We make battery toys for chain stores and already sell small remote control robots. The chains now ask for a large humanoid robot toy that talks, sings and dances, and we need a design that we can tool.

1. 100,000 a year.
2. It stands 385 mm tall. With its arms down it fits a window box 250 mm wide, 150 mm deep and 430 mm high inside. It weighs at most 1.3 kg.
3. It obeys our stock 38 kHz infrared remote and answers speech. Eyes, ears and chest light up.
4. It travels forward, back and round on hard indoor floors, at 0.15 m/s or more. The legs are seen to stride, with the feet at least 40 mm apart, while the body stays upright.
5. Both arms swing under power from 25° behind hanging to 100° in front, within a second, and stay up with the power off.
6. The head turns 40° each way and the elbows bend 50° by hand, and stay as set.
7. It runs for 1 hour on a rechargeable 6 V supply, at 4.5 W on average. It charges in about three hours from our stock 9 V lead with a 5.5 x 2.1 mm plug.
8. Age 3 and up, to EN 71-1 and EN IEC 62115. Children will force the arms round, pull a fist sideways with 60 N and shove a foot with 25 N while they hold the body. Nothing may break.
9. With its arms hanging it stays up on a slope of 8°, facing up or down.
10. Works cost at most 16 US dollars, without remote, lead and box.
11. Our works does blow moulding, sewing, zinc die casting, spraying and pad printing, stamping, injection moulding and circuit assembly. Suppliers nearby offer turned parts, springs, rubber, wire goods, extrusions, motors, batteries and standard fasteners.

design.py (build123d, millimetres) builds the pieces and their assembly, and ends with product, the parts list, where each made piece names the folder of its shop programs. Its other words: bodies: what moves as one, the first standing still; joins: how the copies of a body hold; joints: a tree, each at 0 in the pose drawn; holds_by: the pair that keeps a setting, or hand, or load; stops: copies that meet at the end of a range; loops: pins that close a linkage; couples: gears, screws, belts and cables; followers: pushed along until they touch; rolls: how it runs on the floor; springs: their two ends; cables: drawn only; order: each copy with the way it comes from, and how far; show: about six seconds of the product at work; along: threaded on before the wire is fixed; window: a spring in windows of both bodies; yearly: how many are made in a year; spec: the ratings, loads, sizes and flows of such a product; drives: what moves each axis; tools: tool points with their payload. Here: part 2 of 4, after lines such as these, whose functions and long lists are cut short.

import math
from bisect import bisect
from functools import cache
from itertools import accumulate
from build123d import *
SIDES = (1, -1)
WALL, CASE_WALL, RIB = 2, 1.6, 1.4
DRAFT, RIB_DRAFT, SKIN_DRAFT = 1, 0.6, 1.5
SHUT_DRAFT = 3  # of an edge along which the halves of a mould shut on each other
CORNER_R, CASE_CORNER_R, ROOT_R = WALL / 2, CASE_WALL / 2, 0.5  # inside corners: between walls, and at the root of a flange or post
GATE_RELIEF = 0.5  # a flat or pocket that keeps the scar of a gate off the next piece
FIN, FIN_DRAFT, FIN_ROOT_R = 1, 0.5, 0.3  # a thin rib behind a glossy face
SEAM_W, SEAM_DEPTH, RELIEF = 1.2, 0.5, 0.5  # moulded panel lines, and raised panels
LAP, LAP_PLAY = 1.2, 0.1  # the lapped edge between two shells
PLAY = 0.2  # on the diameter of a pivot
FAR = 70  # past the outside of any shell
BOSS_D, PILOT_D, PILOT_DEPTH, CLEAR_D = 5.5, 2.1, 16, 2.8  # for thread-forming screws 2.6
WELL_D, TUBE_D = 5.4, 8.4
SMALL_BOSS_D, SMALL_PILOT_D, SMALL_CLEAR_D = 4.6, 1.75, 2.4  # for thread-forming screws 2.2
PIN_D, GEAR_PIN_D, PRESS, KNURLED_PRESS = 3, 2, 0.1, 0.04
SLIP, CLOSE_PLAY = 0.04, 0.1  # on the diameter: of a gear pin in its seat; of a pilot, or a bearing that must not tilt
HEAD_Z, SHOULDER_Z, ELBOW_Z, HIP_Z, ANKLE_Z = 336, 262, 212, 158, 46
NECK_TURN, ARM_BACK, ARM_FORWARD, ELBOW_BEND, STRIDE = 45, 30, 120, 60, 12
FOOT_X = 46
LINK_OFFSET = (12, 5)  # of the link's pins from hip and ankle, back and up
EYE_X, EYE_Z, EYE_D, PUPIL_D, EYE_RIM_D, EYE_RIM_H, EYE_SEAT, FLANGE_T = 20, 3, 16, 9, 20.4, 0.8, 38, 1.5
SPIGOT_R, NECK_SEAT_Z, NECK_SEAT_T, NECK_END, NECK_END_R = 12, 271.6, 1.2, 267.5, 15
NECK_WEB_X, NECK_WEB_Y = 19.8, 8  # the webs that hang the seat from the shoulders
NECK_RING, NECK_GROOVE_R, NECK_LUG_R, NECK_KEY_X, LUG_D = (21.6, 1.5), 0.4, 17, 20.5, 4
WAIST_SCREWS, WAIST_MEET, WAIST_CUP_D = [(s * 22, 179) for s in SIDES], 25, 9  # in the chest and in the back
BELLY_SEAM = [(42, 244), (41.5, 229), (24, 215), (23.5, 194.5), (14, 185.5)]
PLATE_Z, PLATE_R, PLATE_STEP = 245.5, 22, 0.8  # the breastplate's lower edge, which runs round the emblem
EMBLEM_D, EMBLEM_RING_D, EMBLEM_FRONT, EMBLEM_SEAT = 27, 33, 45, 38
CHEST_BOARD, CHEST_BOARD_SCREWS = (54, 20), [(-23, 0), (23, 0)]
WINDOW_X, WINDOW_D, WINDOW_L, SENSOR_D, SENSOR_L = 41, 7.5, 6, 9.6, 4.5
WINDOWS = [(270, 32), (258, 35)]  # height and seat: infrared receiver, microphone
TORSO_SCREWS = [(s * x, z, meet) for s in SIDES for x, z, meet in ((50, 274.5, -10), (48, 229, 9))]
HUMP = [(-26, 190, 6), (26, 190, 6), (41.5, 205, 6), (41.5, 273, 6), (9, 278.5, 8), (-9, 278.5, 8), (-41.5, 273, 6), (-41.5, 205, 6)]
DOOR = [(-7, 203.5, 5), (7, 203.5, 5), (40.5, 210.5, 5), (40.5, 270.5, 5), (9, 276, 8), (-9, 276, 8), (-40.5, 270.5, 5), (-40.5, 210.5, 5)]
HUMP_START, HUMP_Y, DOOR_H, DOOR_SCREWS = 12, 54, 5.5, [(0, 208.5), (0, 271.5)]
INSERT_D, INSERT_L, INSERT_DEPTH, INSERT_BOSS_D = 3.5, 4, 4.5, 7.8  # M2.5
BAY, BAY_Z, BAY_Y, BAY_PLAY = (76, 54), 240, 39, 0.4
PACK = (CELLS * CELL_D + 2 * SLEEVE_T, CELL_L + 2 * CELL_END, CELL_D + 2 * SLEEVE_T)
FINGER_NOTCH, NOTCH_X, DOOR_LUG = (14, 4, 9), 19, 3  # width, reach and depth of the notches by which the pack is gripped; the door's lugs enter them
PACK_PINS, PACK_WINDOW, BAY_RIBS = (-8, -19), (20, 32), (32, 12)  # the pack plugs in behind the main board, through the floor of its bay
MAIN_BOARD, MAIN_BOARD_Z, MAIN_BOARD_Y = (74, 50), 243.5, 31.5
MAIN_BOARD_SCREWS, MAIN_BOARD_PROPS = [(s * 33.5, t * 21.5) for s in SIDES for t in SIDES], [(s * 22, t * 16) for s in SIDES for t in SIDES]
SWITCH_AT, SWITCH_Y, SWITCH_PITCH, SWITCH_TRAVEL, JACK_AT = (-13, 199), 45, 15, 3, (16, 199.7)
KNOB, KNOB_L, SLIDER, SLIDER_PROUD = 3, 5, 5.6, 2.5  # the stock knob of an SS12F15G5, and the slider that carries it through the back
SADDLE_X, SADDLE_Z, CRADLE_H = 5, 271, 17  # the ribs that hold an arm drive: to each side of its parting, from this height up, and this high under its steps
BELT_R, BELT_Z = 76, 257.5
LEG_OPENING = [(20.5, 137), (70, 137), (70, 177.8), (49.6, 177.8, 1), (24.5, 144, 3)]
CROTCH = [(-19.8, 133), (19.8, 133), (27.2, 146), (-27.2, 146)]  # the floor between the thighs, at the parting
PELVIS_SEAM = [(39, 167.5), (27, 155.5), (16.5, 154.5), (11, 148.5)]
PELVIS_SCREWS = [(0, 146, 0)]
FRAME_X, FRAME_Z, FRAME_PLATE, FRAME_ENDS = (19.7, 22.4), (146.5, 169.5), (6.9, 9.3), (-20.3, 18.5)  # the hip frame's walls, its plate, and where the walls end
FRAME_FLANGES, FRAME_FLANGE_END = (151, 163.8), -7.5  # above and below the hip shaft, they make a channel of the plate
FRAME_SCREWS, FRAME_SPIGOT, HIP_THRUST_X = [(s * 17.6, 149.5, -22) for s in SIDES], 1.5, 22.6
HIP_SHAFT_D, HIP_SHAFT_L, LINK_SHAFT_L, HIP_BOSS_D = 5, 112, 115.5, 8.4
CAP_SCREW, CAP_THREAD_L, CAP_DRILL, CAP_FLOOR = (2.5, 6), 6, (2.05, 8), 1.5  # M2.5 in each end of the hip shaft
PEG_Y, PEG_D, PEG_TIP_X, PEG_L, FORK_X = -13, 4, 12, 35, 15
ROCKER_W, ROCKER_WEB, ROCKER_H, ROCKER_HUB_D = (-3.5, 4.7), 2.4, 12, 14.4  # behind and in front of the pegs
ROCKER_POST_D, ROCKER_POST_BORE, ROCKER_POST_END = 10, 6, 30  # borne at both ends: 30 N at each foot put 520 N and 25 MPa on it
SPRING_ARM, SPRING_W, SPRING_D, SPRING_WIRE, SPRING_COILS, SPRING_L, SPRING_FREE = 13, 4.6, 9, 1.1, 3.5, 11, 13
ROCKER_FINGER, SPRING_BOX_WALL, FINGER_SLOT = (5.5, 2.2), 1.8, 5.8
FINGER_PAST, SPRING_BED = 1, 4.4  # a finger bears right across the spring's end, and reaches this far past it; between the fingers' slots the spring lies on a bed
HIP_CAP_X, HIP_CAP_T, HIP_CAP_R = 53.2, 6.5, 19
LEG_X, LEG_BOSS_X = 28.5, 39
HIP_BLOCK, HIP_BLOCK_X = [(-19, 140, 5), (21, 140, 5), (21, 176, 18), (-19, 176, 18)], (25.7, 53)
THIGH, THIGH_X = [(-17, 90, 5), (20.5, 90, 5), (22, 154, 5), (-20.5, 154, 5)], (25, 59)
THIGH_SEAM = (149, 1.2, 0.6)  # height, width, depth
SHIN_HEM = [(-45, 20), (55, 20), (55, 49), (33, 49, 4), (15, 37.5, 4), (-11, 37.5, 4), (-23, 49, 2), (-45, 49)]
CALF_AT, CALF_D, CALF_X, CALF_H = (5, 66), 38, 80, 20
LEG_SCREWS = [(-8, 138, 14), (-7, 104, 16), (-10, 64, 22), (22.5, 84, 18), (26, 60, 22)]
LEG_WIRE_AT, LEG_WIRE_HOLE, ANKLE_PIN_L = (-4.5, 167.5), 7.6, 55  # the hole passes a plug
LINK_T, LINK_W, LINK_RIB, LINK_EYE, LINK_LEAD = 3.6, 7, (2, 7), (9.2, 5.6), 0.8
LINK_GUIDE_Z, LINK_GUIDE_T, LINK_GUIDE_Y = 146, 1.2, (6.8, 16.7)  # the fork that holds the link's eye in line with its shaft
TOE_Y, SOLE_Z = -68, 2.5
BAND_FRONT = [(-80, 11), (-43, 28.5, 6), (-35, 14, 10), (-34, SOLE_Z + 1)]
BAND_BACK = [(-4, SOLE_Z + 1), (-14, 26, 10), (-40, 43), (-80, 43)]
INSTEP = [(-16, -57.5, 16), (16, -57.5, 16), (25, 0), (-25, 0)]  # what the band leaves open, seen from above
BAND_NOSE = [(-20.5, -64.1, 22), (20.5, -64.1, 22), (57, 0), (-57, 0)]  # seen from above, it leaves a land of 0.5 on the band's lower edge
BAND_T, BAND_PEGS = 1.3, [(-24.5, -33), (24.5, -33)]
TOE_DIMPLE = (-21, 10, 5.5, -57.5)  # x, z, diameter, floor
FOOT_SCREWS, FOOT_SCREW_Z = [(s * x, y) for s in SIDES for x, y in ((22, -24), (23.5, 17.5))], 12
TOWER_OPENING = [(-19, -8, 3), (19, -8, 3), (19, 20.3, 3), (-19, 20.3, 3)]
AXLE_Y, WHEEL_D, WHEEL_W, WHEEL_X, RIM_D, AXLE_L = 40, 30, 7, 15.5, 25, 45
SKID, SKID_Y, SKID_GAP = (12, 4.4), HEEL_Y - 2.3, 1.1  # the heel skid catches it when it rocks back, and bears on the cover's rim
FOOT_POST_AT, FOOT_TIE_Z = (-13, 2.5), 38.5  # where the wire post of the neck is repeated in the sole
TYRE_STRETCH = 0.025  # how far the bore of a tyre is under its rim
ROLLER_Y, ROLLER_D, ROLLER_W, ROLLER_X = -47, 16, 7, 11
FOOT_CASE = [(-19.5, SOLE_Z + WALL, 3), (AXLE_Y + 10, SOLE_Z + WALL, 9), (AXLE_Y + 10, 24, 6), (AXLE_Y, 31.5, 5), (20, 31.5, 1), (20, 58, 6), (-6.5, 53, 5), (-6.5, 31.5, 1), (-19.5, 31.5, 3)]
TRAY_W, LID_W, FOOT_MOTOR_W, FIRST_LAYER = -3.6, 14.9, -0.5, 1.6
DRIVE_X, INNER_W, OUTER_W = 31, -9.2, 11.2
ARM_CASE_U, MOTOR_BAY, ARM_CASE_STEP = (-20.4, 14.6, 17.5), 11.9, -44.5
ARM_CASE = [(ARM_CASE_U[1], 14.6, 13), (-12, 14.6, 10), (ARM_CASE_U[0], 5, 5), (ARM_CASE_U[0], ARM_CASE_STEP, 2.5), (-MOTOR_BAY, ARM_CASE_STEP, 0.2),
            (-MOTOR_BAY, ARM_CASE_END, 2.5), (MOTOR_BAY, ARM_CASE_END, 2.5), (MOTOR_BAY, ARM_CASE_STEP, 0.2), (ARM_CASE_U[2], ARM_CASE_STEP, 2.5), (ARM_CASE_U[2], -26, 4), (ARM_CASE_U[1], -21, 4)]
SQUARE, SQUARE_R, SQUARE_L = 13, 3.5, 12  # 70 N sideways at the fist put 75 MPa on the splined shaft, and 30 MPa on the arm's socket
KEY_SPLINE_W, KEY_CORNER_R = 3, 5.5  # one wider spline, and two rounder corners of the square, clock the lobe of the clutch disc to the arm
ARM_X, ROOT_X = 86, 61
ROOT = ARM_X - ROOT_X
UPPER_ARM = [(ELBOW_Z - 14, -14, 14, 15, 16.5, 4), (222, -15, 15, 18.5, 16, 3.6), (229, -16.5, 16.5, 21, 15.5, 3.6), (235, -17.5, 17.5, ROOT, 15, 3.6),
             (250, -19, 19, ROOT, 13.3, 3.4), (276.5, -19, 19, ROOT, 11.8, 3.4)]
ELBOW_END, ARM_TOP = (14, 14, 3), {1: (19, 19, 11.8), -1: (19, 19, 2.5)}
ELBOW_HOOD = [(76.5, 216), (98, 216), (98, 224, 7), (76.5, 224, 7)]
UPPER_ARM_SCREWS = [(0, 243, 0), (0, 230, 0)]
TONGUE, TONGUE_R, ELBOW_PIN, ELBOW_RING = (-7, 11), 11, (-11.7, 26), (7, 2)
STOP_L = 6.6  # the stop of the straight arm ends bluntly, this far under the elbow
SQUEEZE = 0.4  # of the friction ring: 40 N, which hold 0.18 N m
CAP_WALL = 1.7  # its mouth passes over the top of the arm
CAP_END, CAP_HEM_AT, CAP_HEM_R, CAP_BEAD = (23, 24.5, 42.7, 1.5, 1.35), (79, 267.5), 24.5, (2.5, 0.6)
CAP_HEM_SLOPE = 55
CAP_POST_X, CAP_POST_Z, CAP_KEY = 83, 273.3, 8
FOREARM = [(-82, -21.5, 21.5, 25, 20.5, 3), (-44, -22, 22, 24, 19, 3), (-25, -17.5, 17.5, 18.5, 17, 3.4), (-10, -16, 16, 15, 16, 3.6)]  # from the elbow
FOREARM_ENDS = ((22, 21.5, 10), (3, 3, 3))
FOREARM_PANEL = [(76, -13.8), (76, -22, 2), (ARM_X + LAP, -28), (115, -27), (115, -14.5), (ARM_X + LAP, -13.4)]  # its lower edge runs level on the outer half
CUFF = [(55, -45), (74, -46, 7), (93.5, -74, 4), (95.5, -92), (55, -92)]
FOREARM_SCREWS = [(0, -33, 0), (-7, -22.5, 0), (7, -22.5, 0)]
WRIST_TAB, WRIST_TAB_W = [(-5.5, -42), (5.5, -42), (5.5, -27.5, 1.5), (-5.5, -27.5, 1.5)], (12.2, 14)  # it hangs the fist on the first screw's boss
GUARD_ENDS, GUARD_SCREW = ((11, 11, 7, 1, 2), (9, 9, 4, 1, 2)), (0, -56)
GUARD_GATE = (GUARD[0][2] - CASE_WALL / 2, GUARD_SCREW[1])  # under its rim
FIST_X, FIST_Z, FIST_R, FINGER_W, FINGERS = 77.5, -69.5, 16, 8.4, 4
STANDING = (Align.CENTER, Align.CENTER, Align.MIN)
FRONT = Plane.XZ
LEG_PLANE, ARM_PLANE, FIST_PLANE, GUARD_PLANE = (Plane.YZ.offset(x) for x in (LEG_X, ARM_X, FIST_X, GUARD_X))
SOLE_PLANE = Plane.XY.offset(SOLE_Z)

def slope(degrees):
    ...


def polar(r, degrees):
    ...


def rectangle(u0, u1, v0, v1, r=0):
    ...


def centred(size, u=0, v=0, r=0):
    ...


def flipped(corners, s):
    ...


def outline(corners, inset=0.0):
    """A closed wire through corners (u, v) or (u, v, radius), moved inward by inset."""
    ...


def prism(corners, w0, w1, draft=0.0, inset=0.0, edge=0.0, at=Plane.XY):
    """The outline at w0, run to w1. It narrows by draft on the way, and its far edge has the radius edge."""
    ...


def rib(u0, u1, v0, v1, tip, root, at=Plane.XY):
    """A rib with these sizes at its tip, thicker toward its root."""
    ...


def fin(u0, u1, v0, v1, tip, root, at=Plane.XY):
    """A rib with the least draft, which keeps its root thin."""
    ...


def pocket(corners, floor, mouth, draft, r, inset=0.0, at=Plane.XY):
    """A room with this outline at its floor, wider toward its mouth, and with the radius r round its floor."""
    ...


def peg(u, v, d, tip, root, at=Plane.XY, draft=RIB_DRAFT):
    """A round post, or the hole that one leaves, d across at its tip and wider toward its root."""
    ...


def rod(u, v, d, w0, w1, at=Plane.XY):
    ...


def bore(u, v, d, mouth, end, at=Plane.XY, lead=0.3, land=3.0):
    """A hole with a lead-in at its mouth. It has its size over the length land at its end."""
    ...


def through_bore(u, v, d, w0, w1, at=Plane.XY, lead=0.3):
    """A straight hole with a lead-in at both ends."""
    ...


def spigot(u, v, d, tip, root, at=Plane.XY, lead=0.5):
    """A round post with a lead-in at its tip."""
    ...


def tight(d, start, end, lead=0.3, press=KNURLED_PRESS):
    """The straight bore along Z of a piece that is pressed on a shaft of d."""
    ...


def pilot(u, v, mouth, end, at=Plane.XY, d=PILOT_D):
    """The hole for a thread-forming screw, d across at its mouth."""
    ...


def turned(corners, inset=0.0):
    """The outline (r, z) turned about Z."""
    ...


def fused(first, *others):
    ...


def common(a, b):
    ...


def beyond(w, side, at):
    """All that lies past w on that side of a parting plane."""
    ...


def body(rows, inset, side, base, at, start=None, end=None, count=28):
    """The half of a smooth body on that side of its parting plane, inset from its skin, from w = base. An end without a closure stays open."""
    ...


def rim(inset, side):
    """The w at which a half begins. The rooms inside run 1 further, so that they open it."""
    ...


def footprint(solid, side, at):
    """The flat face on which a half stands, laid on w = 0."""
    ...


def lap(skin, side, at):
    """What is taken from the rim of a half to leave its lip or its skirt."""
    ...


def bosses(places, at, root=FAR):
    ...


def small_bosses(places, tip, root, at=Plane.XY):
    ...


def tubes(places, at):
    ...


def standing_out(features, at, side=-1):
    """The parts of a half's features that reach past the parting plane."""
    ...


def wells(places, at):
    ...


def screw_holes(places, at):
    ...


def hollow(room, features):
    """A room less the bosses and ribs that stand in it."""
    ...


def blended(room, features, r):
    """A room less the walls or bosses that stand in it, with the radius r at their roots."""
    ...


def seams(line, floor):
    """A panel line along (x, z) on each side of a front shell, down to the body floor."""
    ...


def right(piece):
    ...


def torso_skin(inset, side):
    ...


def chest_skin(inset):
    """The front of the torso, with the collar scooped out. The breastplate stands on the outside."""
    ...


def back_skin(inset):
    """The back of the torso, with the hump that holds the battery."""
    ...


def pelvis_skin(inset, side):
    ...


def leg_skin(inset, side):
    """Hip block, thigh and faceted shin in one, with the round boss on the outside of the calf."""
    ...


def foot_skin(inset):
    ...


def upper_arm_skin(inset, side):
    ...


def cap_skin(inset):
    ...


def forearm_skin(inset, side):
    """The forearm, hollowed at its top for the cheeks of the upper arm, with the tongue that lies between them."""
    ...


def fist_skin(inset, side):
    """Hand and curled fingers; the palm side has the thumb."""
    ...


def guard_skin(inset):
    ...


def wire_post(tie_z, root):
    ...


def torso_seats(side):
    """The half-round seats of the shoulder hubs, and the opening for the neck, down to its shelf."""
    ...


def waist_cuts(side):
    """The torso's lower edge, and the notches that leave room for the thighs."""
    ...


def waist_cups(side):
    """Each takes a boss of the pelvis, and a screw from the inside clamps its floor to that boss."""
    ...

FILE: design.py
def waist_holes(side):
    meet = side * WAIST_MEET
    return [hole for u, v in WAIST_SCREWS for hole in (peg(u, v, BOSS_D + CLOSE_PLAY, meet, side * 45, FRONT), rod(u, v, CLEAR_D, meet + side * 0.5, meet - side * (WALL + 0.5), FRONT))]


def neck_seat(side):
    """A shelf round the neck's friction ring, hung between two webs."""
    root, z, half = side * FAR, NECK_SEAT_Z - NECK_SEAT_T / 2, NECK_WEB_X + FIN
    shelf = fin(-half - 0.2, half + 0.2, z, z + NECK_SEAT_T, 0, root, FRONT).cut(rod(0, 0, 2 * SPIGOT_R + PLAY + 0.1, z - 2, z + 5))
    return [shelf, *(fin(s * NECK_WEB_X, s * half, NECK_SEAT_Z + 0.3, 290, side * NECK_WEB_Y, root, FRONT) for s in SIDES)]


def drive_ribs(side):
    """Upright ribs that hold each arm drive between them: cradles under the steps of its case, saddles over its top. In the chest, the sensors leave room for one saddle."""
    root, step, ribs = side * FAR, SHOULDER_Z + ARM_CASE_STEP - 0.1, []
    for s in SIDES:
        case = prism(ARM_CASE, -20, 20, inset=0.02).moved(ARM_DRIVE[s])
        for t in SIDES:
            x0, x1 = (s * (DRIVE_X + t * SADDLE_X + k * FIN / 2) for k in SIDES)
            ribs.append(fin(x0, x1, step - CRADLE_H, step, side * (MOTOR_BAY + 0.05), root, FRONT))
            if side < 0 or t < 0:
                ribs.append(fin(x0, x1, SADDLE_Z, 290, side * (8 if s * side > 0 else 2), root, FRONT).cut(case))
    return ribs


def emblem_hole():
    return peg(0, PLATE_Z, EMBLEM_RING_D + PLAY, 46, EMBLEM_SEAT - 1, FRONT)


def chest_holes():
    return [emblem_hole(), *(rod(WINDOW_X, z, WINDOW_D + PLAY, seat - 1, 46, FRONT) for z, seat in WINDOWS)]


def make_chest():
    reach = polar(NECK_LUG_R, NECK_TURN)
    neck_stops = [fin(s * (reach[0] - 0.6), s * (reach[0] + 0.6), NECK_END, NECK_SEAT_Z, reach[1] + LUG_D / 2, FAR, FRONT) for s in SIDES]
    sockets = [peg(WINDOW_X, z, SENSOR_D + 2.8, seat - FLANGE_T - SENSOR_L, FAR, FRONT) for z, seat in WINDOWS]
    pockets = [bore(WINDOW_X, z, SENSOR_D - 0.05, seat - FLANGE_T - SENSOR_L, seat, FRONT, land=0) for z, seat in WINDOWS]
    emblem = peg(0, PLATE_Z, EMBLEM_RING_D + 4, EMBLEM_SEAT, FAR, FRONT)
    board = small_bosses([(u, PLATE_Z + v) for u, v in CHEST_BOARD_SCREWS], EMBLEM_SEAT - 2 * FLANGE_T, FAR, FRONT)
    with BuildPart() as chest:
        add(chest_skin(0))
        add(seams(BELLY_SEAM, torso_skin(SEAM_DEPTH, 1)), mode=Mode.SUBTRACT)
        add(lap(torso_skin, 1, FRONT), mode=Mode.SUBTRACT)
        add(standing_out(bosses(TORSO_SCREWS, FRONT), FRONT, 1))
        add(hollow(chest_skin(WALL), [*bosses(TORSO_SCREWS, FRONT), *neck_seat(1), *drive_ribs(1), *waist_cups(1), *neck_stops, *sockets, emblem, *board]), mode=Mode.SUBTRACT)
        add([*torso_seats(1), *waist_cuts(1), *chest_holes()], mode=Mode.SUBTRACT)
        add([*pockets, *waist_holes(1)], mode=Mode.SUBTRACT)
    return chest.part


def battery_bay(grow=0.0):
    return pocket(centred(BAY, 0, BAY_Z, 3), grow - BAY_Y, -FAR, DRAFT, 0 if grow else CORNER_R, -grow, FRONT)


def finger_notches(grow=0.0):
    width, reach, depth = FINGER_NOTCH
    return [prism(centred((width, 2 * reach), NOTCH_X, BAY_Z + t * BAY[1] / 2, 3), depth + grow - HUMP_Y, -FAR, -DRAFT, -grow, at=FRONT) for t in SIDES]


def pack_room():
    """The bay, less the ribs that centre the pack."""
    (half_w, half_h), top = (size / 2 + BAY_PLAY for size in PACK[:2]), 4 - HUMP_Y
    ribs = [rib(s * BAY_RIBS[0] - RIB / 2, s * BAY_RIBS[0] + RIB / 2, BAY_Z + t * half_h, BAY_Z + t * (half_h + 5), top, -BAY_Y + 1, FRONT) for s in SIDES for t in SIDES]
    ribs += [rib(s * half_w, s * (half_w + 5), BAY_Z + t * BAY_RIBS[1] - RIB / 2, BAY_Z + t * BAY_RIBS[1] + RIB / 2, top, -BAY_Y + 1, FRONT) for s in SIDES for t in SIDES]
    return fused(battery_bay().cut(*ribs).solid(), *finger_notches())


INSERT_FLOOR = INSERT_DEPTH + INSERT_L + 1 - HUMP_Y


def insert_holes():
    """For each screw of the door: the room for its clip, and under that the seat of its brass insert."""
    top = INSERT_DEPTH - HUMP_Y
    return [fused(peg(u, v, WELL_D, top, -FAR, FRONT), bore(u, v, INSERT_D, top, INSERT_FLOOR, FRONT, land=FAR)) for u, v in DOOR_SCREWS]


def back_holes():
    """For a finger at the pack's plug, for the switch's slider and for the charge socket."""
    window = centred(PACK_WINDOW, PACK_PINS[0], MAIN_BOARD_Z + PACK_PINS[1] - 3 + PACK_WINDOW[1] / 2, 2)
    return [prism(window, 3 - BAY_Y, -BAY_Y - 1, at=FRONT), prism(centred((SLIDER + 0.4 + SWITCH_TRAVEL, SLIDER + 0.4), *SWITCH_AT, 0.8), 3 - HUMP_Y, -HUMP_Y - 1, at=FRONT),
            rod(*JACK_AT, 8.2, 3 - HUMP_Y, -HUMP_Y - 1, FRONT)]


def back_room():
    """In the hump it ends at the floor of the battery bay, and runs on in a pocket above the bay and one below."""
    floor, depth = BAY_Y - WALL - HUMP_START, HUMP_Y - WALL - HUMP_START
    start, inset = FRONT.offset(-HUMP_START), WALL - (HUMP_Y - HUMP_START) * slope(DRAFT)
    rooms = [torso_skin(WALL, -1).cut(beyond(-floor, -1, start)), prism(HUMP, 0, -floor, DRAFT, inset, CORNER_R, start)]
    half = BAY[1] / 2 + WALL - floor * slope(DRAFT)
    for plan in Face(outline(HUMP, inset)).cut(Face(outline(centred((2 * FAR, 2 * half), 0, BAY_Z)))).faces():
        plan = plan.fillet_2d(CORNER_R + 0.1 + depth * slope(DRAFT), plan.vertices().filter_by_position(Axis.Y, BAY_Z - half - 0.1, BAY_Z + half + 0.1))
        deep = Solid.extrude_taper(plan, (0, 0, depth), DRAFT)
        rooms.append(deep.fillet(CORNER_R, deep.edges().group_by(Axis.Z)[-1]).mirror(Plane.XY).moved(start.location))
    return fused(*rooms)


def make_back():
    board = small_bosses([(u, MAIN_BOARD_Z + v) for u, v in MAIN_BOARD_SCREWS], -MAIN_BOARD_Y, WALL - BAY_Y - 0.5, FRONT)
    props = [peg(u, MAIN_BOARD_Z + v, 3, -MAIN_BOARD_Y, -BAY_Y, FRONT) for u, v in MAIN_BOARD_PROPS]
    switch = small_bosses([(SWITCH_AT[0] + s * SWITCH_PITCH / 2, SWITCH_AT[1]) for s in SIDES], -SWITCH_Y, -FAR, FRONT)
    door = [peg(u, v, INSERT_BOSS_D, INSERT_FLOOR + CASE_WALL, -FAR, FRONT) for u, v in DOOR_SCREWS]
    ribs = drive_ribs(-1)
    inner_cradles, saddles, outer_cradles = ribs[2::4], ribs[1::2], ribs[::4]
    room = blended(back_room(), [*tubes(TORSO_SCREWS[1::2], FRONT), *waist_cups(-1), *finger_notches(CASE_WALL), *board, *switch, *door, *inner_cradles], ROOT_R)
    inside = [*tubes(TORSO_SCREWS[::2], FRONT), *neck_seat(-1), *saddles, *props]
    with BuildPart() as back:
        add(back_skin(0))
        add(lap(torso_skin, -1, FRONT), mode=Mode.SUBTRACT)
        add(standing_out(tubes(TORSO_SCREWS, FRONT), FRONT))
        add(hollow(blended(room, outer_cradles, FIN_ROOT_R), inside), mode=Mode.SUBTRACT)
        add([*torso_seats(-1), *waist_cuts(-1), pack_room(), *insert_holes()], mode=Mode.SUBTRACT)
        add([*wells(TORSO_SCREWS, FRONT), *screw_holes(TORSO_SCREWS, FRONT), *back_holes(), *waist_holes(-1)], mode=Mode.SUBTRACT)
    return back.part


def door_wells():
    return [peg(u, v, WELL_D, WALL, 12) for u, v in DOOR_SCREWS]


def make_battery_door():
    """Two lugs find the finger notches of the bay."""
    pads = [peg(u, v, TUBE_D, 0, DOOR_H) for u, v in DOOR_SCREWS]
    width, reach, _ = FINGER_NOTCH
    lugs = [prism(centred((width - 5, RIB), -NOTCH_X, BAY_Z + t * (BAY[1] / 2 + reach - RIB / 2 - 0.1), 0.6), DOOR_H - 1, -DOOR_LUG, RIB_DRAFT, edge=0.4) for t in SIDES]
    with BuildPart() as door:
        add(prism(DOOR, 0, DOOR_H, 3, edge=3))
        add(hollow(prism(DOOR, -1, DOOR_H - WALL, 3, WALL, 1), pads), mode=Mode.SUBTRACT)
        add(lugs)
        add(door_wells(), mode=Mode.SUBTRACT)
        with Locations(*DOOR_SCREWS):
            Hole(CLEAR_D / 2, DOOR_H)
    return door.part


SLIDER_FLANGE_W = HUMP_Y - WALL - SWITCH_Y - 0.2


def make_power_slider():
    """A cap on the switch's knob, whose ears lie behind the wall. Its z is that of the switch."""
    top = HUMP_Y - SWITCH_Y + SLIDER_PROUD
    with BuildPart() as slider:
        add(prism(centred((SLIDER, SLIDER + 2.8), r=0.7), SLIDER_FLANGE_W - 1.2, SLIDER_FLANGE_W))
        add([prism(centred((SLIDER - 0.1, SLIDER - 0.1), r=0.6), SLIDER_FLANGE_W - 0.6, end, RIB_DRAFT, edge=0.4) for end in (top, 0.2)])
        add(prism(centred((KNOB, KNOB)), 0, top - RIB, RIB_DRAFT), mode=Mode.SUBTRACT)  # its draft makes it 0.1 tight at the knob's tip
    return slider.part


def make_emblem_ring():
    r, inner, z = EMBLEM_RING_D / 2, (EMBLEM_D + PLAY) / 2, EMBLEM_SEAT
    with BuildPart() as ring:
        add(turned([(inner + 0.1, z - FLANGE_T, ROOT_R), (r + 1.8, z - FLANGE_T), (r + 1.8, z), (r, z), (r - 0.1, EMBLEM_FRONT, 1.2), (inner, EMBLEM_FRONT, 0.6)]))
    return ring.part


def make_emblem():
    """The lit boss on the chest: a flanged cup with a raised rim round a low dome."""
    r, z, front = EMBLEM_D / 2, EMBLEM_SEAT - FLANGE_T, EMBLEM_FRONT
    with BuildPart() as emblem:
        add(turned([(r - 1.7, z - FLANGE_T), (r + 2.2, z - FLANGE_T), (r + 2.2, z), (r, z, ROOT_R), (r - 0.15, front + 0.6, 0.7), (r - 2, front + 0.6, 0.5), (r - 2.8, front - 0.1),
                    (5, front + 1.2, 20), (0, front + 1.2), (0, front - 0.8), (5, front - 0.8, 18), (r - 1.9, front - 2, CORNER_R)]))
    return emblem.part


def make_chest_window():
    """A flanged lens. Its middle hole lets sound reach the microphone."""
    with BuildPart() as window:
        with Locations((0, 0, -FLANGE_T)):
            Cylinder((SENSOR_D - PLAY) / 2, FLANGE_T, align=STANDING)
        split(bisect_by=Plane.YZ.offset((SENSOR_D - PLAY) / 2 - GATE_RELIEF), keep=Keep.BOTTOM)  # the flat for its gate
        add(peg(0, 0, WINDOW_D, WINDOW_L, 0))
        fillet(window.edges().sort_by(Axis.Z)[-1], 1.2)
        add(peg(0, 0, 4.2, WINDOW_L - CASE_WALL, -2), mode=Mode.SUBTRACT)
        Hole(1.25, WINDOW_L + 1)
    return window.part


# Pelvis

def pelvis_cuts(side):
    """The belt's top edge and the openings for the thighs."""
    start = LAP - side * 4
    floor = prism(CROTCH, start, side * FAR, SHUT_DRAFT, at=FRONT)
    return [peg(0, BELT_Z, 2 * BELT_R, start, side * FAR, FRONT), *(prism(flipped(LEG_OPENING, s), start, side * FAR, -RIB_DRAFT, at=FRONT).cut(floor) for s in SIDES)]


def waist_bosses(side):
    return bosses([(u, v, side * WAIST_MEET) for u, v in WAIST_SCREWS], FRONT, side * FAR)


def make_pelvis_front():
    """Its socket bears the nose of the rocker's post, and keeps the rocker on it."""
    mouth = ROCKER_W[1] - PEG_Y + 0.2
    socket = peg(0, HIP_Z, ROCKER_POST_D + 2 * FIN + 0.4, mouth, FAR, FRONT).cut(bore(0, HIP_Z, ROCKER_POST_D - 0.3, mouth, ROCKER_POST_END + 4, FRONT, land=0))
    web = fin(-FIN / 2, FIN / 2, 130, PELVIS_SCREWS[0][1] - 2, 8, FAR, FRONT)
    with BuildPart() as pelvis:
        add(pelvis_skin(0, 1))
        add(seams(PELVIS_SEAM, pelvis_skin(SEAM_DEPTH, 1)), mode=Mode.SUBTRACT)
        add(lap(pelvis_skin, 1, FRONT), mode=Mode.SUBTRACT)
        add(hollow(pelvis_skin(WALL, 1), [*bosses(PELVIS_SCREWS, FRONT), web, socket, *waist_bosses(1)]), mode=Mode.SUBTRACT)
        add(pelvis_cuts(1), mode=Mode.SUBTRACT)
    return pelvis.part


def make_pelvis_back():
    """Two of its tubes take the spigots of the hip frame."""
    seats = [peg(u, v, TUBE_D, w + FRAME_SPIGOT, -FAR, FRONT).cut(bore(u, v, BOSS_D + CLOSE_PLAY, w + FRAME_SPIGOT, w, FRONT)) for u, v, w in FRAME_SCREWS]
    r = TUBE_D / 2
    middle = prism(rectangle(-r, r, 130, PELVIS_SCREWS[0][1] + r, r - 0.1), 0, -FAR, -RIB_DRAFT, at=FRONT)  # the middle tube stands on the floor
    with BuildPart() as pelvis:
        add(pelvis_skin(0, -1))
        add(lap(pelvis_skin, -1, FRONT), mode=Mode.SUBTRACT)
        add(blended(pelvis_skin(WALL, -1), [middle, *seats, *waist_bosses(-1)], ROOT_R), mode=Mode.SUBTRACT)
        add(pelvis_cuts(-1), mode=Mode.SUBTRACT)
        add([*wells(PELVIS_SCREWS + FRAME_SCREWS, FRONT), *screw_holes(PELVIS_SCREWS + FRAME_SCREWS, FRONT)], mode=Mode.SUBTRACT)
    return pelvis.part


HIP_PIVOTS = [(0, HIP_Z), (LINK_OFFSET[0], HIP_Z + LINK_OFFSET[1])]
SPRING_Z = HIP_Z + SPRING_ARM
SPRING_POCKET = (SPRING_L, SPRING_D + 0.4)
FINGER_TIP_W = SPRING_W - SPRING_D / 2 - FINGER_PAST
FINGER_FLOOR_W = FINGER_TIP_W - 0.5


def frame_holes(s):
    """In each wall: the holes of both shafts, and the window whose ends stop the thigh's peg at full stride."""
    reach = -PEG_Y * math.sin(math.radians(STRIDE)) + PEG_D / 2 + 0.02
    inner, outer = s * (FRAME_X[0] - 0.5), s * FRAME_X[1]
    return [*(bore(y, z, HIP_SHAFT_D + CLOSE_PLAY, outer, inner, Plane.YZ, 0.5, FAR) for y, z in HIP_PIVOTS),
            prism(centred((PEG_D + 1.2, 2 * reach), PEG_Y + 0.1, HIP_Z, 1), inner, outer + s, at=Plane.YZ)]


def spring_window():
    """The pocket of the centring spring, and through each of its ends the deeper slot for a finger of the rocker."""
    floor = SPRING_W - SPRING_POCKET[1] / 2
    slot = rectangle(SPRING_BED / 2, FORK_X, SPRING_Z - FINGER_SLOT / 2, SPRING_Z + FINGER_SLOT / 2)
    return [prism(centred(SPRING_POCKET, 0, SPRING_Z), floor, FRAME_PLATE[1] + 1, -RIB_DRAFT, at=FRONT),
            *(prism(flipped(slot, s), FINGER_FLOOR_W, FRAME_PLATE[1] + 1, -SHUT_DRAFT, at=FRONT) for s in SIDES)]


def make_hip_frame():
    """Two walls for the shafts of both legs, and between them a channel with the rocker's post and the spring's window. Its post and two screws hold it in the pelvis."""
    back, front = FRAME_PLATE
    box = tuple(size + 2 * SPRING_BOX_WALL for size in SPRING_POCKET)
    channel = rectangle(-FRAME_X[0], FRAME_X[0], FRAME_FLANGES[0] + WALL, FRAME_FLANGES[1], CORNER_R + 0.2)
    with BuildPart() as frame:
        add(prism(rectangle(-FRAME_X[0] - 1, FRAME_X[0] + 1, FRAME_SCREWS[0][1], SPRING_Z - SPRING_POCKET[1] / 2 - 0.5), front, back, RIB_DRAFT, at=FRONT))
        add([prism(flipped(rectangle(*FRAME_X, *FRAME_Z), s), front, end, RIB_DRAFT, at=FRONT) for s in SIDES for end in FRAME_ENDS])
        add(prism(rectangle(-FRAME_X[0] - 1, FRAME_X[0] + 1, FRAME_FLANGES[0], FRAME_FLANGES[1] + WALL), front, FRAME_FLANGE_END, RIB_DRAFT, at=FRONT))
        add(pocket(channel, back, FRAME_FLANGE_END - 1, RIB_DRAFT, CORNER_R, (back - front) * slope(RIB_DRAFT), FRONT), mode=Mode.SUBTRACT)
        add([spigot(u, v, BOSS_D, w, front, FRONT, 0.3) for u, v, w in FRAME_SCREWS])
        add(prism(centred(box, 0, SPRING_Z, 1.5), front, FINGER_FLOOR_W - SPRING_BOX_WALL, RIB_DRAFT, at=FRONT))
        add(spigot(0, HIP_Z, ROCKER_POST_D - 0.3, ROCKER_POST_END, front - 1, FRONT))
        fillet(frame.edges(Select.NEW), ROOT_R)
        add([*spring_window(), peg(0, HIP_Z, ROCKER_POST_BORE - 0.3, ROCKER_POST_END + 1, back - 1, FRONT)], mode=Mode.SUBTRACT)
        add([hole for u, v, w in FRAME_SCREWS for hole in (pilot(u, v, w, w + PILOT_DEPTH, FRONT), peg(u, v, PILOT_D, w + PILOT_DEPTH + WALL, front + 0.1, FRONT))], mode=Mode.SUBTRACT)
        add([*frame_holes(1), *frame_holes(-1)], mode=Mode.SUBTRACT)
    return frame.part


def rocker_pockets(s):
    """Open to the back: the fork for a thigh's peg with its lead-in, and the core between fork and hub."""
    gap, tip, floor, mouth = (PEG_D + PLAY) / 2, FORK_X + 4, ROCKER_W[1] - ROCKER_WEB, ROCKER_W[0]
    fork = [(tip, -gap - 0.8), (FORK_X, -gap + 0.05, 2.5), (11.3, -gap - 0.75, 0.5), (11.3, gap + 0.75, 0.5), (FORK_X, gap - 0.05, 2.5), (tip, gap + 0.8)]
    lead = [(-gap + 0.2, mouth + 1.4), (-gap - 1.2, mouth - 0.2), (gap + 1.2, mouth - 0.2), (gap - 0.2, mouth + 1.4)]
    return [*(prism(flipped(corners, s), floor, mouth - 1, -RIB_DRAFT) for corners in (fork, rectangle(7.2, 9.2, -3.6, 3.6, 0.8))), prism(lead, s * 11.8, s * tip, at=Plane.YZ)]


def make_rocker():
    """A see-saw with a fork for the peg of each thigh, and on top an arm whose two fingers take the centring spring between them."""
    (wide, high), tips = ROCKER_FINGER, PEG_Y + FINGER_TIP_W
    half = SPRING_L / 2 + wide
    with BuildPart() as rocker:
        add([prism(centred((2 * FORK_X + 6, ROCKER_H), r=0.8), 0, w, RIB_DRAFT) for w in ROCKER_W])
        add([peg(0, 0, ROCKER_HUB_D, w, 0) for w in ROCKER_W])
        add(prism(rectangle(-half - 0.3, half + 0.3, ROCKER_H / 2 - 1, SPRING_ARM + high, 0.8), 0, ROCKER_W[0] + 0.5, RIB_DRAFT))
        add([prism(flipped(rectangle(SPRING_L / 2, half, SPRING_ARM - high / 2, SPRING_ARM + high / 2), s), ROCKER_W[0] + 1, tips, RIB_DRAFT, edge=0.8) for s in SIDES])
        add([room for s in SIDES for room in rocker_pockets(s)], mode=Mode.SUBTRACT)
        add([bore(0, 0, ROCKER_POST_D + PLAY + 0.05, w, 0, land=0) for w in ROCKER_W], mode=Mode.SUBTRACT)
    return rocker.part


def hip_cap_skin(inset):
    r, top = HIP_CAP_R, HIP_CAP_T - inset
    corners = [(0, -3.7, 6), (r, 0.6, 4.2), (r, r + 1, r - 5), (-r, r + 1, r - 5), (-r, 0.6, 4.2)]
    arch = [(-10, -6), (r, -6), (r, HIP_CAP_T + 0.2, 11), (-10, HIP_CAP_T + 0.2)]
    return common(prism(corners, -(inset > 0), top, 2, inset, 3.6 - inset), prism(arch, -30, 30, inset=inset, at=Plane.YZ))


CAP_SOCKET = HIP_SHAFT_L / 2 - HIP_CAP_X


def cap_well(grow=0.0):
    return peg(0, 0, 2 * CAP_SCREW[0] + 0.3 + 2 * grow, CAP_SOCKET + CAP_FLOOR - grow, HIP_CAP_T + 5)


def make_hip_cap():
    """The grey dish that keeps a leg on: it is screwed to the end of the hip shaft, and the link shaft keys it. Its third socket makes it fit either side."""
    sockets = [(0, 0, CAP_SOCKET), *((s * LINK_OFFSET[0], LINK_OFFSET[1], HIP_CAP_T - CASE_WALL) for s in SIDES)]
    with BuildPart() as cap:
        add(hip_cap_skin(0))
        add(hollow(hip_cap_skin(CASE_WALL), [peg(u, v, HIP_BOSS_D, 0, HIP_CAP_T) for u, v, _ in sockets]), mode=Mode.SUBTRACT)
        add([bore(u, v, HIP_SHAFT_D + CLOSE_PLAY, 0, depth, land=2) for u, v, depth in sockets], mode=Mode.SUBTRACT)
        add(cap_well(), mode=Mode.SUBTRACT)
        Hole(CLEAR_D / 2, HIP_CAP_T)
    return cap.part


# Legs

def shin_hem(side):
    return prism(SHIN_HEM, LAP - side * 4, side * FAR, -RIB_DRAFT, at=LEG_PLANE)

def leg_holes(side):
    """The hip's bearing, the seat of the peg, the slot in which the link's shaft stands, and on the inside the way for the wires."""
    r, middle = math.hypot(*LINK_OFFSET), math.degrees(math.atan2(LINK_OFFSET[1], LINK_OFFSET[0]))
    face, bearing = HIP_BLOCK_X[side > 0], HIP_SHAFT_D + CLOSE_PLAY
    slot = centred((HIP_SHAFT_D + 1, 2 * r * math.sin(math.radians(STRIDE)) + HIP_SHAFT_D + 1.4), r, 0, HIP_SHAFT_D / 2 + 0.4)
    slot = prism(slot, face - side * (WALL + 0.5), face + side).moved(Plane.YZ.location * Pos(0, HIP_Z) * Rot(Z=middle))
    if side > 0:
        return [slot, bore(0, HIP_Z, bearing, LEG_BOSS_X, face + 0.5, Plane.YZ), bore(PEG_Y, HIP_Z, PEG_D + PLAY, LEG_BOSS_X, PEG_TIP_X + PEG_L, Plane.YZ)]
    return [slot, fused(*(bore(0, HIP_Z, bearing, mouth, face + 0.5, Plane.YZ, land=1.5) for mouth in (LEG_BOSS_X, HIP_THRUST_X))),
            fused(*(bore(PEG_Y, HIP_Z, PEG_D - KNURLED_PRESS, mouth, face + 2, Plane.YZ, lead=0.4, land=1.5) for mouth in (LEG_BOSS_X, face))), rod(*LEG_WIRE_AT, LEG_WIRE_HOLE, face - 1, face + WALL + 0.5, Plane.YZ)]


def leg_pivots(side):
    """The bosses of the hip, of the peg and of the ankle pin."""
    tip, root = FOOT_X + side * (LID_W + 0.2), LEG_X + side * FAR
    ankle = peg(0, ANKLE_Z, 6.4, tip, root, Plane.YZ).cut(bore(0, ANKLE_Z, PIN_D, tip, FOOT_X + side * (ANKLE_PIN_L / 2 + 0.2), Plane.YZ))
    r = PEG_D / 2 + 1.2
    seat = peg(PEG_Y, HIP_Z, 2 * r, LEG_BOSS_X, root, Plane.YZ)
    if side > 0:
        seat = fused(seat, rib(PEG_Y - 8, PEG_Y - 1, HIP_Z - 2.2, HIP_Z + 2.2, LEG_BOSS_X + 0.3, root, Plane.YZ))  # tied to the front wall
    return [peg(0, HIP_Z, HIP_BOSS_D, LEG_BOSS_X, root, Plane.YZ), seat, ankle]


def link_guide():
    (front, back), z = LINK_GUIDE_Y, LINK_GUIDE_Z
    guide = fin(front - 3, 30, z - LINK_GUIDE_T / 2, z + LINK_GUIDE_T / 2, FOOT_X - LINK_T, LEG_X + FAR, Plane.YZ)
    return guide.cut(rib(front, back, z - 3, z + 3, FOOT_X + LINK_RIB[1] / 2 + 0.4, FOOT_X - 10, Plane.YZ))


def thigh_seam(side):
    z, width, depth = THIGH_SEAM
    inner = prism(THIGH, -side * 5, THIGH_X[side > 0] - LEG_X - side * depth, SKIN_DRAFT, depth - 0.1, 3.5 - depth, LEG_PLANE)
    return prism(rectangle(-30, 30, z - width / 2, z + width / 2), -side * 3, side * 40, -RIB_DRAFT, at=LEG_PLANE).cut(inner)


def calf_groove():
    return turned([(9, 0.5), (9.7, -0.5), (10.5, -0.5), (11.2, 0.5)]).moved(LEG_PLANE.location * Pos(*CALF_AT, CALF_X - LEG_X))


@cache
def make_left_leg_outer():
    with BuildPart() as leg:
        add(leg_skin(0, 1))
        add([thigh_seam(1), calf_groove()], mode=Mode.SUBTRACT)
        add(lap(leg_skin, 1, LEG_PLANE), mode=Mode.SUBTRACT)
        add(hollow(leg_skin(WALL, 1), [*bosses(LEG_SCREWS, LEG_PLANE), *leg_pivots(1), link_guide()]), mode=Mode.SUBTRACT)
        add([shin_hem(1), *leg_holes(1)], mode=Mode.SUBTRACT)
    return leg.part


@cache
def make_left_leg_inner():
    inside = [*tubes(LEG_SCREWS, LEG_PLANE), *leg_pivots(-1)]
    with BuildPart() as leg:
        add(leg_skin(0, -1))
        add(thigh_seam(-1), mode=Mode.SUBTRACT)
        add(peg(0, HIP_Z, HIP_BOSS_D, HIP_THRUST_X, HIP_BLOCK_X[0] + 1, Plane.YZ))
        add(lap(leg_skin, -1, LEG_PLANE), mode=Mode.SUBTRACT)
        add(standing_out(inside, LEG_PLANE))
        add(hollow(leg_skin(WALL, -1), inside), mode=Mode.SUBTRACT)
        add([shin_hem(-1), *leg_holes(-1), *wells(LEG_SCREWS, LEG_PLANE), *screw_holes(LEG_SCREWS, LEG_PLANE)], mode=Mode.SUBTRACT)
    return leg.part


def make_right_leg_outer():
    return right(make_left_leg_outer())


def make_right_leg_inner():
    return right(make_left_leg_inner())


def make_leg_link():
    """Ribbed against buckling. Each eye is set outward by its play, so that the link props the torso upright against the weight of the pack."""
    length, play = HIP_Z - ANKLE_Z, CLOSE_PLAY / 2
    with BuildPart() as link:
        for side in SIDES:
            add([prism(rectangle(-LINK_W / 2, LINK_W / 2, -LINK_W / 2, length, LINK_W / 2 - 0.2), 0, side * LINK_T / 2, DRAFT),
                 peg(0, length, LINK_EYE[0], side * LINK_EYE[1] / 2, 0, draft=DRAFT), prism(rectangle(-LINK_RIB[0] / 2, LINK_RIB[0] / 2, 16, length - 9, 0.8), 0, side * LINK_RIB[1] / 2, DRAFT)])
        add([through_bore(0, -play, PIN_D + CLOSE_PLAY, -LINK_T / 2, LINK_T / 2),
             through_bore(0, length + play, HIP_SHAFT_D + CLOSE_PLAY, -LINK_EYE[1] / 2, LINK_EYE[1] / 2, lead=LINK_LEAD)], mode=Mode.SUBTRACT)
    return link.part


# Feet

def toe_dimple(grow=0.0):
    x, z, d, floor = TOE_DIMPLE
    return peg(x, z, d + 2 * grow, -floor - grow, 90, FRONT, 3)


ROLLER_RIB_X = ROLLER_X + ROLLER_W + 0.4


def roller_seat():
    return rod(ROLLER_Y, ROLLER_D / 2, PIN_D + 0.1, -AXLE_L / 2 - 0.2, AXLE_L / 2 + 0.2, Plane.YZ)


def foot_holes():
    return [prism(TOWER_OPENING, 33, 45), *(rod(u, v, 3.2, 22, 45) for u, v in BAND_PEGS)]


@cache
def make_left_foot_cover():
    case_top = FOOT_CASE[-1][1] + 0.1
    inside = [peg(u, v, BOSS_D, FOOT_SCREW_Z, FAR).cut(pilot(u, v, FOOT_SCREW_Z, FOOT_SCREW_Z + PILOT_DEPTH)) for u, v in FOOT_SCREWS]
    inside += [rib(-9, 9, y - RIB / 2, y + RIB / 2, case_top, FAR) for y in (-13, 30)]  # they hold the drive down
    inside += [rib(s * ROLLER_RIB_X, s * (ROLLER_RIB_X + WALL), -FAR, ROLLER_Y + 4, ROLLER_D / 2, FAR).cut(roller_seat()) for s in SIDES]
    inside.append(prism(centred((11, 20), TOE_DIMPLE[0] - 1, TOE_DIMPLE[3] + WALL - 10), TOE_DIMPLE[1] - 4, FAR, -RIB_DRAFT))
    with BuildPart() as cover:
        add(foot_skin(0))
        add(hollow(foot_skin(WALL), inside), mode=Mode.SUBTRACT)
        add([*foot_holes(), toe_dimple()], mode=Mode.SUBTRACT)
    return cover.part


def make_right_foot_cover():
    return right(make_left_foot_cover())


def instep():
    return prism(INSTEP, 20, 60, -3)


def band_bed():
    """The foot with room for the cement."""
    return foot_skin(0).scale(1.0015, about=(0, -20, 0))


def make_toe_band():
    """The blue band that runs round the instep and down both sides of the toe."""
    with BuildPart() as band:
        add(foot_skin(-BAND_T))
        add(prism(BAND_FRONT + BAND_BACK, -FAR, FAR, at=Plane.YZ), mode=Mode.INTERSECT)
        add(prism(BAND_NOSE, 0, FAR), mode=Mode.INTERSECT)
        add(instep(), mode=Mode.SUBTRACT)
        add(hollow(band_bed(), [peg(u, v, 2.9, 25, 45) for u, v in BAND_PEGS]), mode=Mode.SUBTRACT)
    return band.part


def sole_wells():
    return [peg(u, v, WELL_D, FOOT_SCREW_Z - WALL, -10) for u, v in FOOT_SCREWS]


def make_sole():
    top, (front, *_), (rear, *_) = SOLE_Z + WALL, FOOT_CASE[0], FOOT_CASE[1]
    cradle = [rib(TRAY_W - 0.15 - RIB, TRAY_W - 0.15, 13, 25, top + 4, top), rib(LID_W + 0.15, LID_W + 0.15 + RIB, -14, 8, top + 4, top),
              rib(-3, 12, front - 0.15 - RIB, front - 0.15, top + 8, top), rib(-3, 12, rear + 0.15, rear + 0.15 + RIB, top + 11, top)]
    seats = [rib(s * ROLLER_RIB_X, s * (AXLE_L / 2 + 0.2 + RIB), ROLLER_Y - 3.5, ROLLER_Y + 3.5, ROLLER_D / 2, top) for s in SIDES]
    seats += [rib(s * (ROLLER_X - 0.4 - RIB), s * (ROLLER_X - 0.4), ROLLER_Y - 3.5, ROLLER_Y + 3.5, ROLLER_D / 2, top) for s in SIDES]
    with BuildPart() as sole:
        add(Solid.extrude(footprint(foot_skin(WALL + 0.25), 1, SOLE_PLANE), (0, 0, WALL)).moved(SOLE_PLANE.location))
        split(bisect_by=FRONT.offset(-sole.part.bounding_box().min.Y - GATE_RELIEF), keep=Keep.BOTTOM)  # the flat for its gate, at the toe
        add([*cradle, *seats, *(peg(u, v, TUBE_D, FOOT_SCREW_Z, top) for u, v in FOOT_SCREWS)])
        add([wire_post(FOOT_TIE_Z, top).moved(Pos(FOOT_POST_AT)), prism(centred(SKID, 0, SKID_Y, 1.2), SOLE_Z, SKID_GAP, SKIN_DRAFT)])
        with BuildSketch():
            with Locations(*[(s * (WHEEL_X + WHEEL_W / 2), AXLE_Y) for s in SIDES]):
                RectangleRounded(WHEEL_W + 1.6, 24, 1)
            with Locations(*[(s * (ROLLER_X + ROLLER_W / 2), ROLLER_Y) for s in SIDES]):
                RectangleRounded(ROLLER_W + 0.6, ROLLER_D + 0.4, 0.5)
            with Locations(*FOOT_SCREWS):
                Circle(CLEAR_D / 2)
        extrude(amount=FOOT_SCREW_Z, mode=Mode.SUBTRACT)
        add([*sole_wells(), roller_seat()], mode=Mode.SUBTRACT)
    return sole.part


def make_wheel():
    r = RIM_D / 2
    with BuildPart() as wheel:
        add(turned([(0, 0), (3.8, 0), (3.9, 2.6), (r - 1.7, 2.6), (r - 1.6, 0), (r - 0.4, 0), (r - 0.04, 0.5), (r, WHEEL_W / 2), (r - 0.04, WHEEL_W - 0.5), (r - 0.4, WHEEL_W),
                    (r - 1.6, WHEEL_W), (r - 1.7, WHEEL_W - 2.6), (3.9, WHEEL_W - 2.6), (3.8, WHEEL_W), (0, WHEEL_W)]))
        add(tight(PIN_D, 0, WHEEL_W), mode=Mode.SUBTRACT)
    return wheel.part


def make_tyre():
    with BuildPart() as tyre:
        add(turned(rectangle(RIM_D / 2 * (1 - TYRE_STRETCH), WHEEL_D / 2, 0, WHEEL_W, 0.8)))
    return tyre.part


def make_roller():
    r = ROLLER_D / 2
    with BuildPart() as roller:
        add(turned([(0, 0), (3, 0), (3.1, 2.6), (r - 1.7, 2.6), (r - 1.6, 0), (r - 0.2, 0, 0.7), (r, ROLLER_W / 2, 20), (r - 0.2, ROLLER_W, 0.7), (r - 1.6, ROLLER_W),
                    (r - 1.7, ROLLER_W - 2.6), (3.1, ROLLER_W - 2.6), (3, ROLLER_W), (0, ROLLER_W)]))
        add(bore(0, 0, PIN_D + PLAY, 0, ROLLER_W, land=ROLLER_W), mode=Mode.SUBTRACT)
    return roller.part


def make_pin(d, length):
    with BuildPart() as pin:
        Cylinder(d / 2, length, align=STANDING)
        chamfer(pin.edges().filter_by(GeomType.CIRCLE), d / 10)
    return pin.part


def make_axle():
    return make_pin(PIN_D, AXLE_L)


def make_hip_shaft():
    """Tapped at both ends."""
    (drill, depth), r = CAP_DRILL, CAP_SCREW[0] / 2
    hole = turned([(0, 0), (r, 0), (r, CAP_THREAD_L), (drill / 2, CAP_THREAD_L), (drill / 2, depth), (0, depth + 0.3 * drill)])
    with BuildPart() as shaft:
        add(make_pin(HIP_SHAFT_D, HIP_SHAFT_L))
        add([hole, hole.mirror(Plane.XY.offset(HIP_SHAFT_L / 2))], mode=Mode.SUBTRACT)
    return shaft.part


def make_link_shaft():
    return make_pin(HIP_SHAFT_D, LINK_SHAFT_L)


def make_thigh_peg():
    return make_pin(PEG_D, PEG_L)


# Arms

def elbow_slot(side):
    """The slot for the forearm's tongue. Its rear end stops the straight arm, its front end the bent one."""
    r = TONGUE_R + 0.03
    along = Vector(*polar(1, -90 - ELBOW_BEND))
    root = Vector(*polar(r, 180 - ELBOW_BEND))
    land = root + along * 8.6
    corners = [(r + 5, -25), (r + 5, -STOP_L), (r, -STOP_L), (r, 2), (root.X, root.Y), (land.X, land.Y), (land.X - 8, 13), (-30, 13), (-30, -25)]
    slot = prism(corners, rim(0, side) - side * 2, TONGUE[side > 0] + side * 0.3, SHUT_DRAFT, -2 * slope(SHUT_DRAFT))
    return slot.moved(ARM_PLANE.location * Pos(0, ELBOW_Z))


def elbow_boss(side):
    """The pin's seat. On the inner side it has the face on which the friction ring presses."""
    boss = peg(0, ELBOW_Z, ELBOW_RING[0] - 0.2, TONGUE[side > 0] + side * 0.4, side * 30, ARM_PLANE)
    if side < 0:
        boss = fused(boss, peg(0, ELBOW_Z, ELBOW_RING[0] + 2 * ELBOW_RING[1], TONGUE[0] - ELBOW_RING[1] + SQUEEZE, -30, ARM_PLANE))
    return boss


def elbow_pin_hole(side):
    return bore(0, ELBOW_Z, PIN_D, TONGUE[1] if side > 0 else TONGUE[0] - 0.4, ELBOW_PIN[0] + (ELBOW_PIN[1] + 0.1 if side > 0 else -0.1), ARM_PLANE)


def elbow_hood(side):
    """The raised arch over the front of the elbow."""
    return common(upper_arm_skin(-RELIEF, side), prism(ELBOW_HOOD, 8, 30, at=FRONT))


@cache
def make_left_upper_arm_outer():
    with BuildPart() as arm:
        add([upper_arm_skin(0, 1), elbow_hood(1)])
        add(lap(upper_arm_skin, 1, ARM_PLANE), mode=Mode.SUBTRACT)
        add(hollow(upper_arm_skin(WALL, 1), [*bosses(UPPER_ARM_SCREWS, ARM_PLANE), elbow_boss(1)]), mode=Mode.SUBTRACT)
        add(elbow_slot(1), mode=Mode.SUBTRACT)
        add(peg(0, ELBOW_Z, ELBOW_RING[0] - 0.6, TONGUE[1], TONGUE[1] + 1, ARM_PLANE))  # the ring presses the tongue against this pad
        add(elbow_pin_hole(1), mode=Mode.SUBTRACT)
    return arm.part


def cap_slot():
    """Open toward the outer half, for the post of the shoulder cap and its key."""
    r, x = BOSS_D / 2 + 0.15, CAP_POST_X
    half = [(ARM_X + 3, r + 0.35), (x - r, r - 0.15, 1.5), (x - r, 1.1), (x - CAP_KEY - 0.2, 0.8)]
    return prism([*half, *((u, -v, *rest) for u, v, *rest in half[::-1])], CAP_POST_Z - 2, CAP_POST_Z + 5)


def keyed_square(size, middle=0):
    """The square on which an arm sits. Its two corners toward the elbow are rounder, so that it fits one way only."""
    return [(u, v, KEY_CORNER_R if v < middle else SQUARE_R) for u, v, _ in centred((size, size), 0, middle)]


def square_socket():
    """For the hub's square, with the screw's hole in its floor."""
    return [pocket(keyed_square(SQUARE, SHOULDER_Z), SQUARE_L - ROOT, -ROOT - 1, RIB_DRAFT, CORNER_R, at=ARM_PLANE), rod(0, SHOULDER_Z, CLEAR_D, -ROOT, SQUARE_L + WALL + 1 - ROOT, ARM_PLANE)]


@cache
def make_left_upper_arm_inner():
    top = SQUARE_L + WALL - ROOT
    socket = prism(centred((SQUARE + 2 * WALL, SQUARE + 2 * WALL), 0, SHOULDER_Z, SQUARE_R + WALL), top, -40, -RIB_DRAFT, at=ARM_PLANE)
    webs = [rib(s * 3.4, s * (3.4 + RIB), UPPER_ARM_SCREWS[0][1], 280, top - 0.3, -40, ARM_PLANE) for s in SIDES]  # they brace the socket
    flat = rib(-12, 12, CAP_POST_Z + 0.15, 290, 0, -40, ARM_PLANE)  # for the washer of the cap's screw
    with BuildPart() as arm:
        add([upper_arm_skin(0, -1), elbow_hood(-1)])
        add(lap(upper_arm_skin, -1, ARM_PLANE), mode=Mode.SUBTRACT)
        add(hollow(blended(upper_arm_skin(WALL, -1), [socket], CORNER_R), [*tubes(UPPER_ARM_SCREWS, ARM_PLANE), elbow_boss(-1), *webs, flat]), mode=Mode.SUBTRACT)
        add([elbow_slot(-1), elbow_pin_hole(-1), *square_socket(), cap_slot()], mode=Mode.SUBTRACT)
        add([*wells(UPPER_ARM_SCREWS, ARM_PLANE), *screw_holes(UPPER_ARM_SCREWS, ARM_PLANE)], mode=Mode.SUBTRACT)
    return arm.part


def cap_hem(inset=0.0, reach=40):
    """What the cap keeps: all above its lower edge, which is round below and rises to both sides."""
    (x, z), rise = CAP_HEM_AT, 80
    tip = z - CAP_HEM_R / math.cos(math.radians(CAP_HEM_SLOPE))
    return prism([(x, tip, CAP_HEM_R), *((x + s * rise / slope(CAP_HEM_SLOPE), tip + rise) for s in SIDES)], -reach, reach, inset=inset, at=FRONT)


def make_shoulder_cap():
    """The same on both sides. Its post stands in the arm's slot, with a shoulder above the wall and a washer under it."""
    x, z, top = CAP_POST_X, CAP_POST_Z, UPPER_ARM[-1][0] + 0.1
    post = fused(peg(x, 0, BOSS_D, z, top + 1), peg(x, 0, BOSS_D + 2, top, 300), rib(x - CAP_KEY, x - 2, -0.65, 0.65, z + 0.6, 300)).cut(pilot(x, 0, z, z + 7.8))
    with BuildPart() as cap:
        add(cap_skin(-CAP_BEAD[1]))
        add(cap_hem(CAP_BEAD[0]), mode=Mode.SUBTRACT)
        add(cap_skin(0))
        add(hollow(cap_skin(CAP_WALL), [post]), mode=Mode.SUBTRACT)
        add(cap_hem(), mode=Mode.INTERSECT)
    return cap.part


def cuff():
    """The slanting mouth of the forearm, which leaves its outer side long, to guard the fist."""
    return prism(CUFF, -40, 40, at=FRONT)


def guard_recess():
    return Solid.extrude(footprint(guard_skin(-0.15), 1, GUARD_PLANE), (0, 0, 10)).moved(GUARD_PLANE.location)


def tongue_boss(side):
    return peg(0, 0, 7, 0, side * 30, ARM_PLANE)


def forearm_panel(side):
    """The raised plate at the top of the forearm."""
    base = rim(0, side)
    plate = common(body(FOREARM, -RELIEF, side, base, ARM_PLANE, *FOREARM_ENDS, 36), prism(FOREARM_PANEL, -40, 40, at=FRONT))
    return plate.cut(peg(0, 0, 2 * (ELBOW_END[0] + 1.4), base - side, side * 30, ARM_PLANE, DRAFT))


def make_forearm_outer():
    floor = Solid.extrude(footprint(guard_skin(-CASE_WALL), 1, GUARD_PLANE), (0, 0, 10)).moved(GUARD_PLANE.location * Pos(Z=-WALL))
    fist_post = bosses([(0, FIST_Z, FIST_X + WALL - ARM_X)], ARM_PLANE)
    gate_pocket = rod(GUARD_GATE[0] - 0.3, GUARD_GATE[1], 2.2, -GATE_RELIEF, 1, GUARD_PLANE)
    with BuildPart() as arm:
        add([forearm_skin(0, 1), forearm_panel(1)])
        add(lap(forearm_skin, 1, ARM_PLANE), mode=Mode.SUBTRACT)
        add(cuff(), mode=Mode.SUBTRACT)
        add(common(fist_post[0], beyond(10, -1, ARM_PLANE)))
        add(hollow(forearm_skin(WALL, 1), [*bosses(FOREARM_SCREWS, ARM_PLANE), *fist_post, tongue_boss(1), floor]), mode=Mode.SUBTRACT)
        add([guard_recess(), gate_pocket, bore(0, 0, PIN_D + PLAY, 0, TONGUE[1], ARM_PLANE), rod(*GUARD_SCREW, SMALL_CLEAR_D, -3, 1, GUARD_PLANE)], mode=Mode.SUBTRACT)
    return arm.part


def make_forearm_inner():
    with BuildPart() as arm:
        add([forearm_skin(0, -1), forearm_panel(-1)])
        add(lap(forearm_skin, -1, ARM_PLANE), mode=Mode.SUBTRACT)
        add(blended(forearm_skin(WALL, -1), [*tubes(FOREARM_SCREWS, ARM_PLANE), tongue_boss(-1)], ROOT_R), mode=Mode.SUBTRACT)
        add([cuff(), bore(0, 0, PIN_D + PLAY, 0, TONGUE[0], ARM_PLANE)], mode=Mode.SUBTRACT)
        add([*wells(FOREARM_SCREWS, ARM_PLANE), *screw_holes(FOREARM_SCREWS, ARM_PLANE)], mode=Mode.SUBTRACT)
    return arm.part


def make_hand_guard():
    with BuildPart() as guard:
        add(guard_skin(0))
        add(hollow(guard_skin(CASE_WALL), small_bosses([GUARD_SCREW], 0, 12, GUARD_PLANE)), mode=Mode.SUBTRACT)
    return guard.part


def fist_well(side):
    """In the palm, for the screw's head; in the back of the hand, for the forearm's post."""
    return peg(0, FIST_Z, WELL_D + 0.3 * (side > 0), side * WALL, side * 40, FIST_PLANE)


@cache
def fist_half(side):
    """The back of the hand has the tab that takes a pull on the fist."""
    tab = [prism(WRIST_TAB, *WRIST_TAB_W, at=FIST_PLANE).cut(rod(*FOREARM_SCREWS[0][:2], BOSS_D + 0.5, 0, 20, FIST_PLANE))] * (side > 0)
    with BuildPart() as half:
        add([fist_skin(0, side), *tab])
        add(hollow(fist_skin(CASE_WALL, side), [peg(0, FIST_Z, TUBE_D + 0.3, 0, side * 40, FIST_PLANE), *tab]), mode=Mode.SUBTRACT)
        add([fist_well(side), rod(0, FIST_Z, CLEAR_D, -3, 3, FIST_PLANE)], mode=Mode.SUBTRACT)
    return half.part


def make_left_palm():
    return fist_half(-1)


def make_hand_back():
    return fist_half(1)


def make_right_palm():
    return right(make_left_palm())


def make_right_upper_arm_outer():
    return right(make_left_upper_arm_outer())


def make_right_upper_arm_inner():
    return right(make_left_upper_arm_inner())
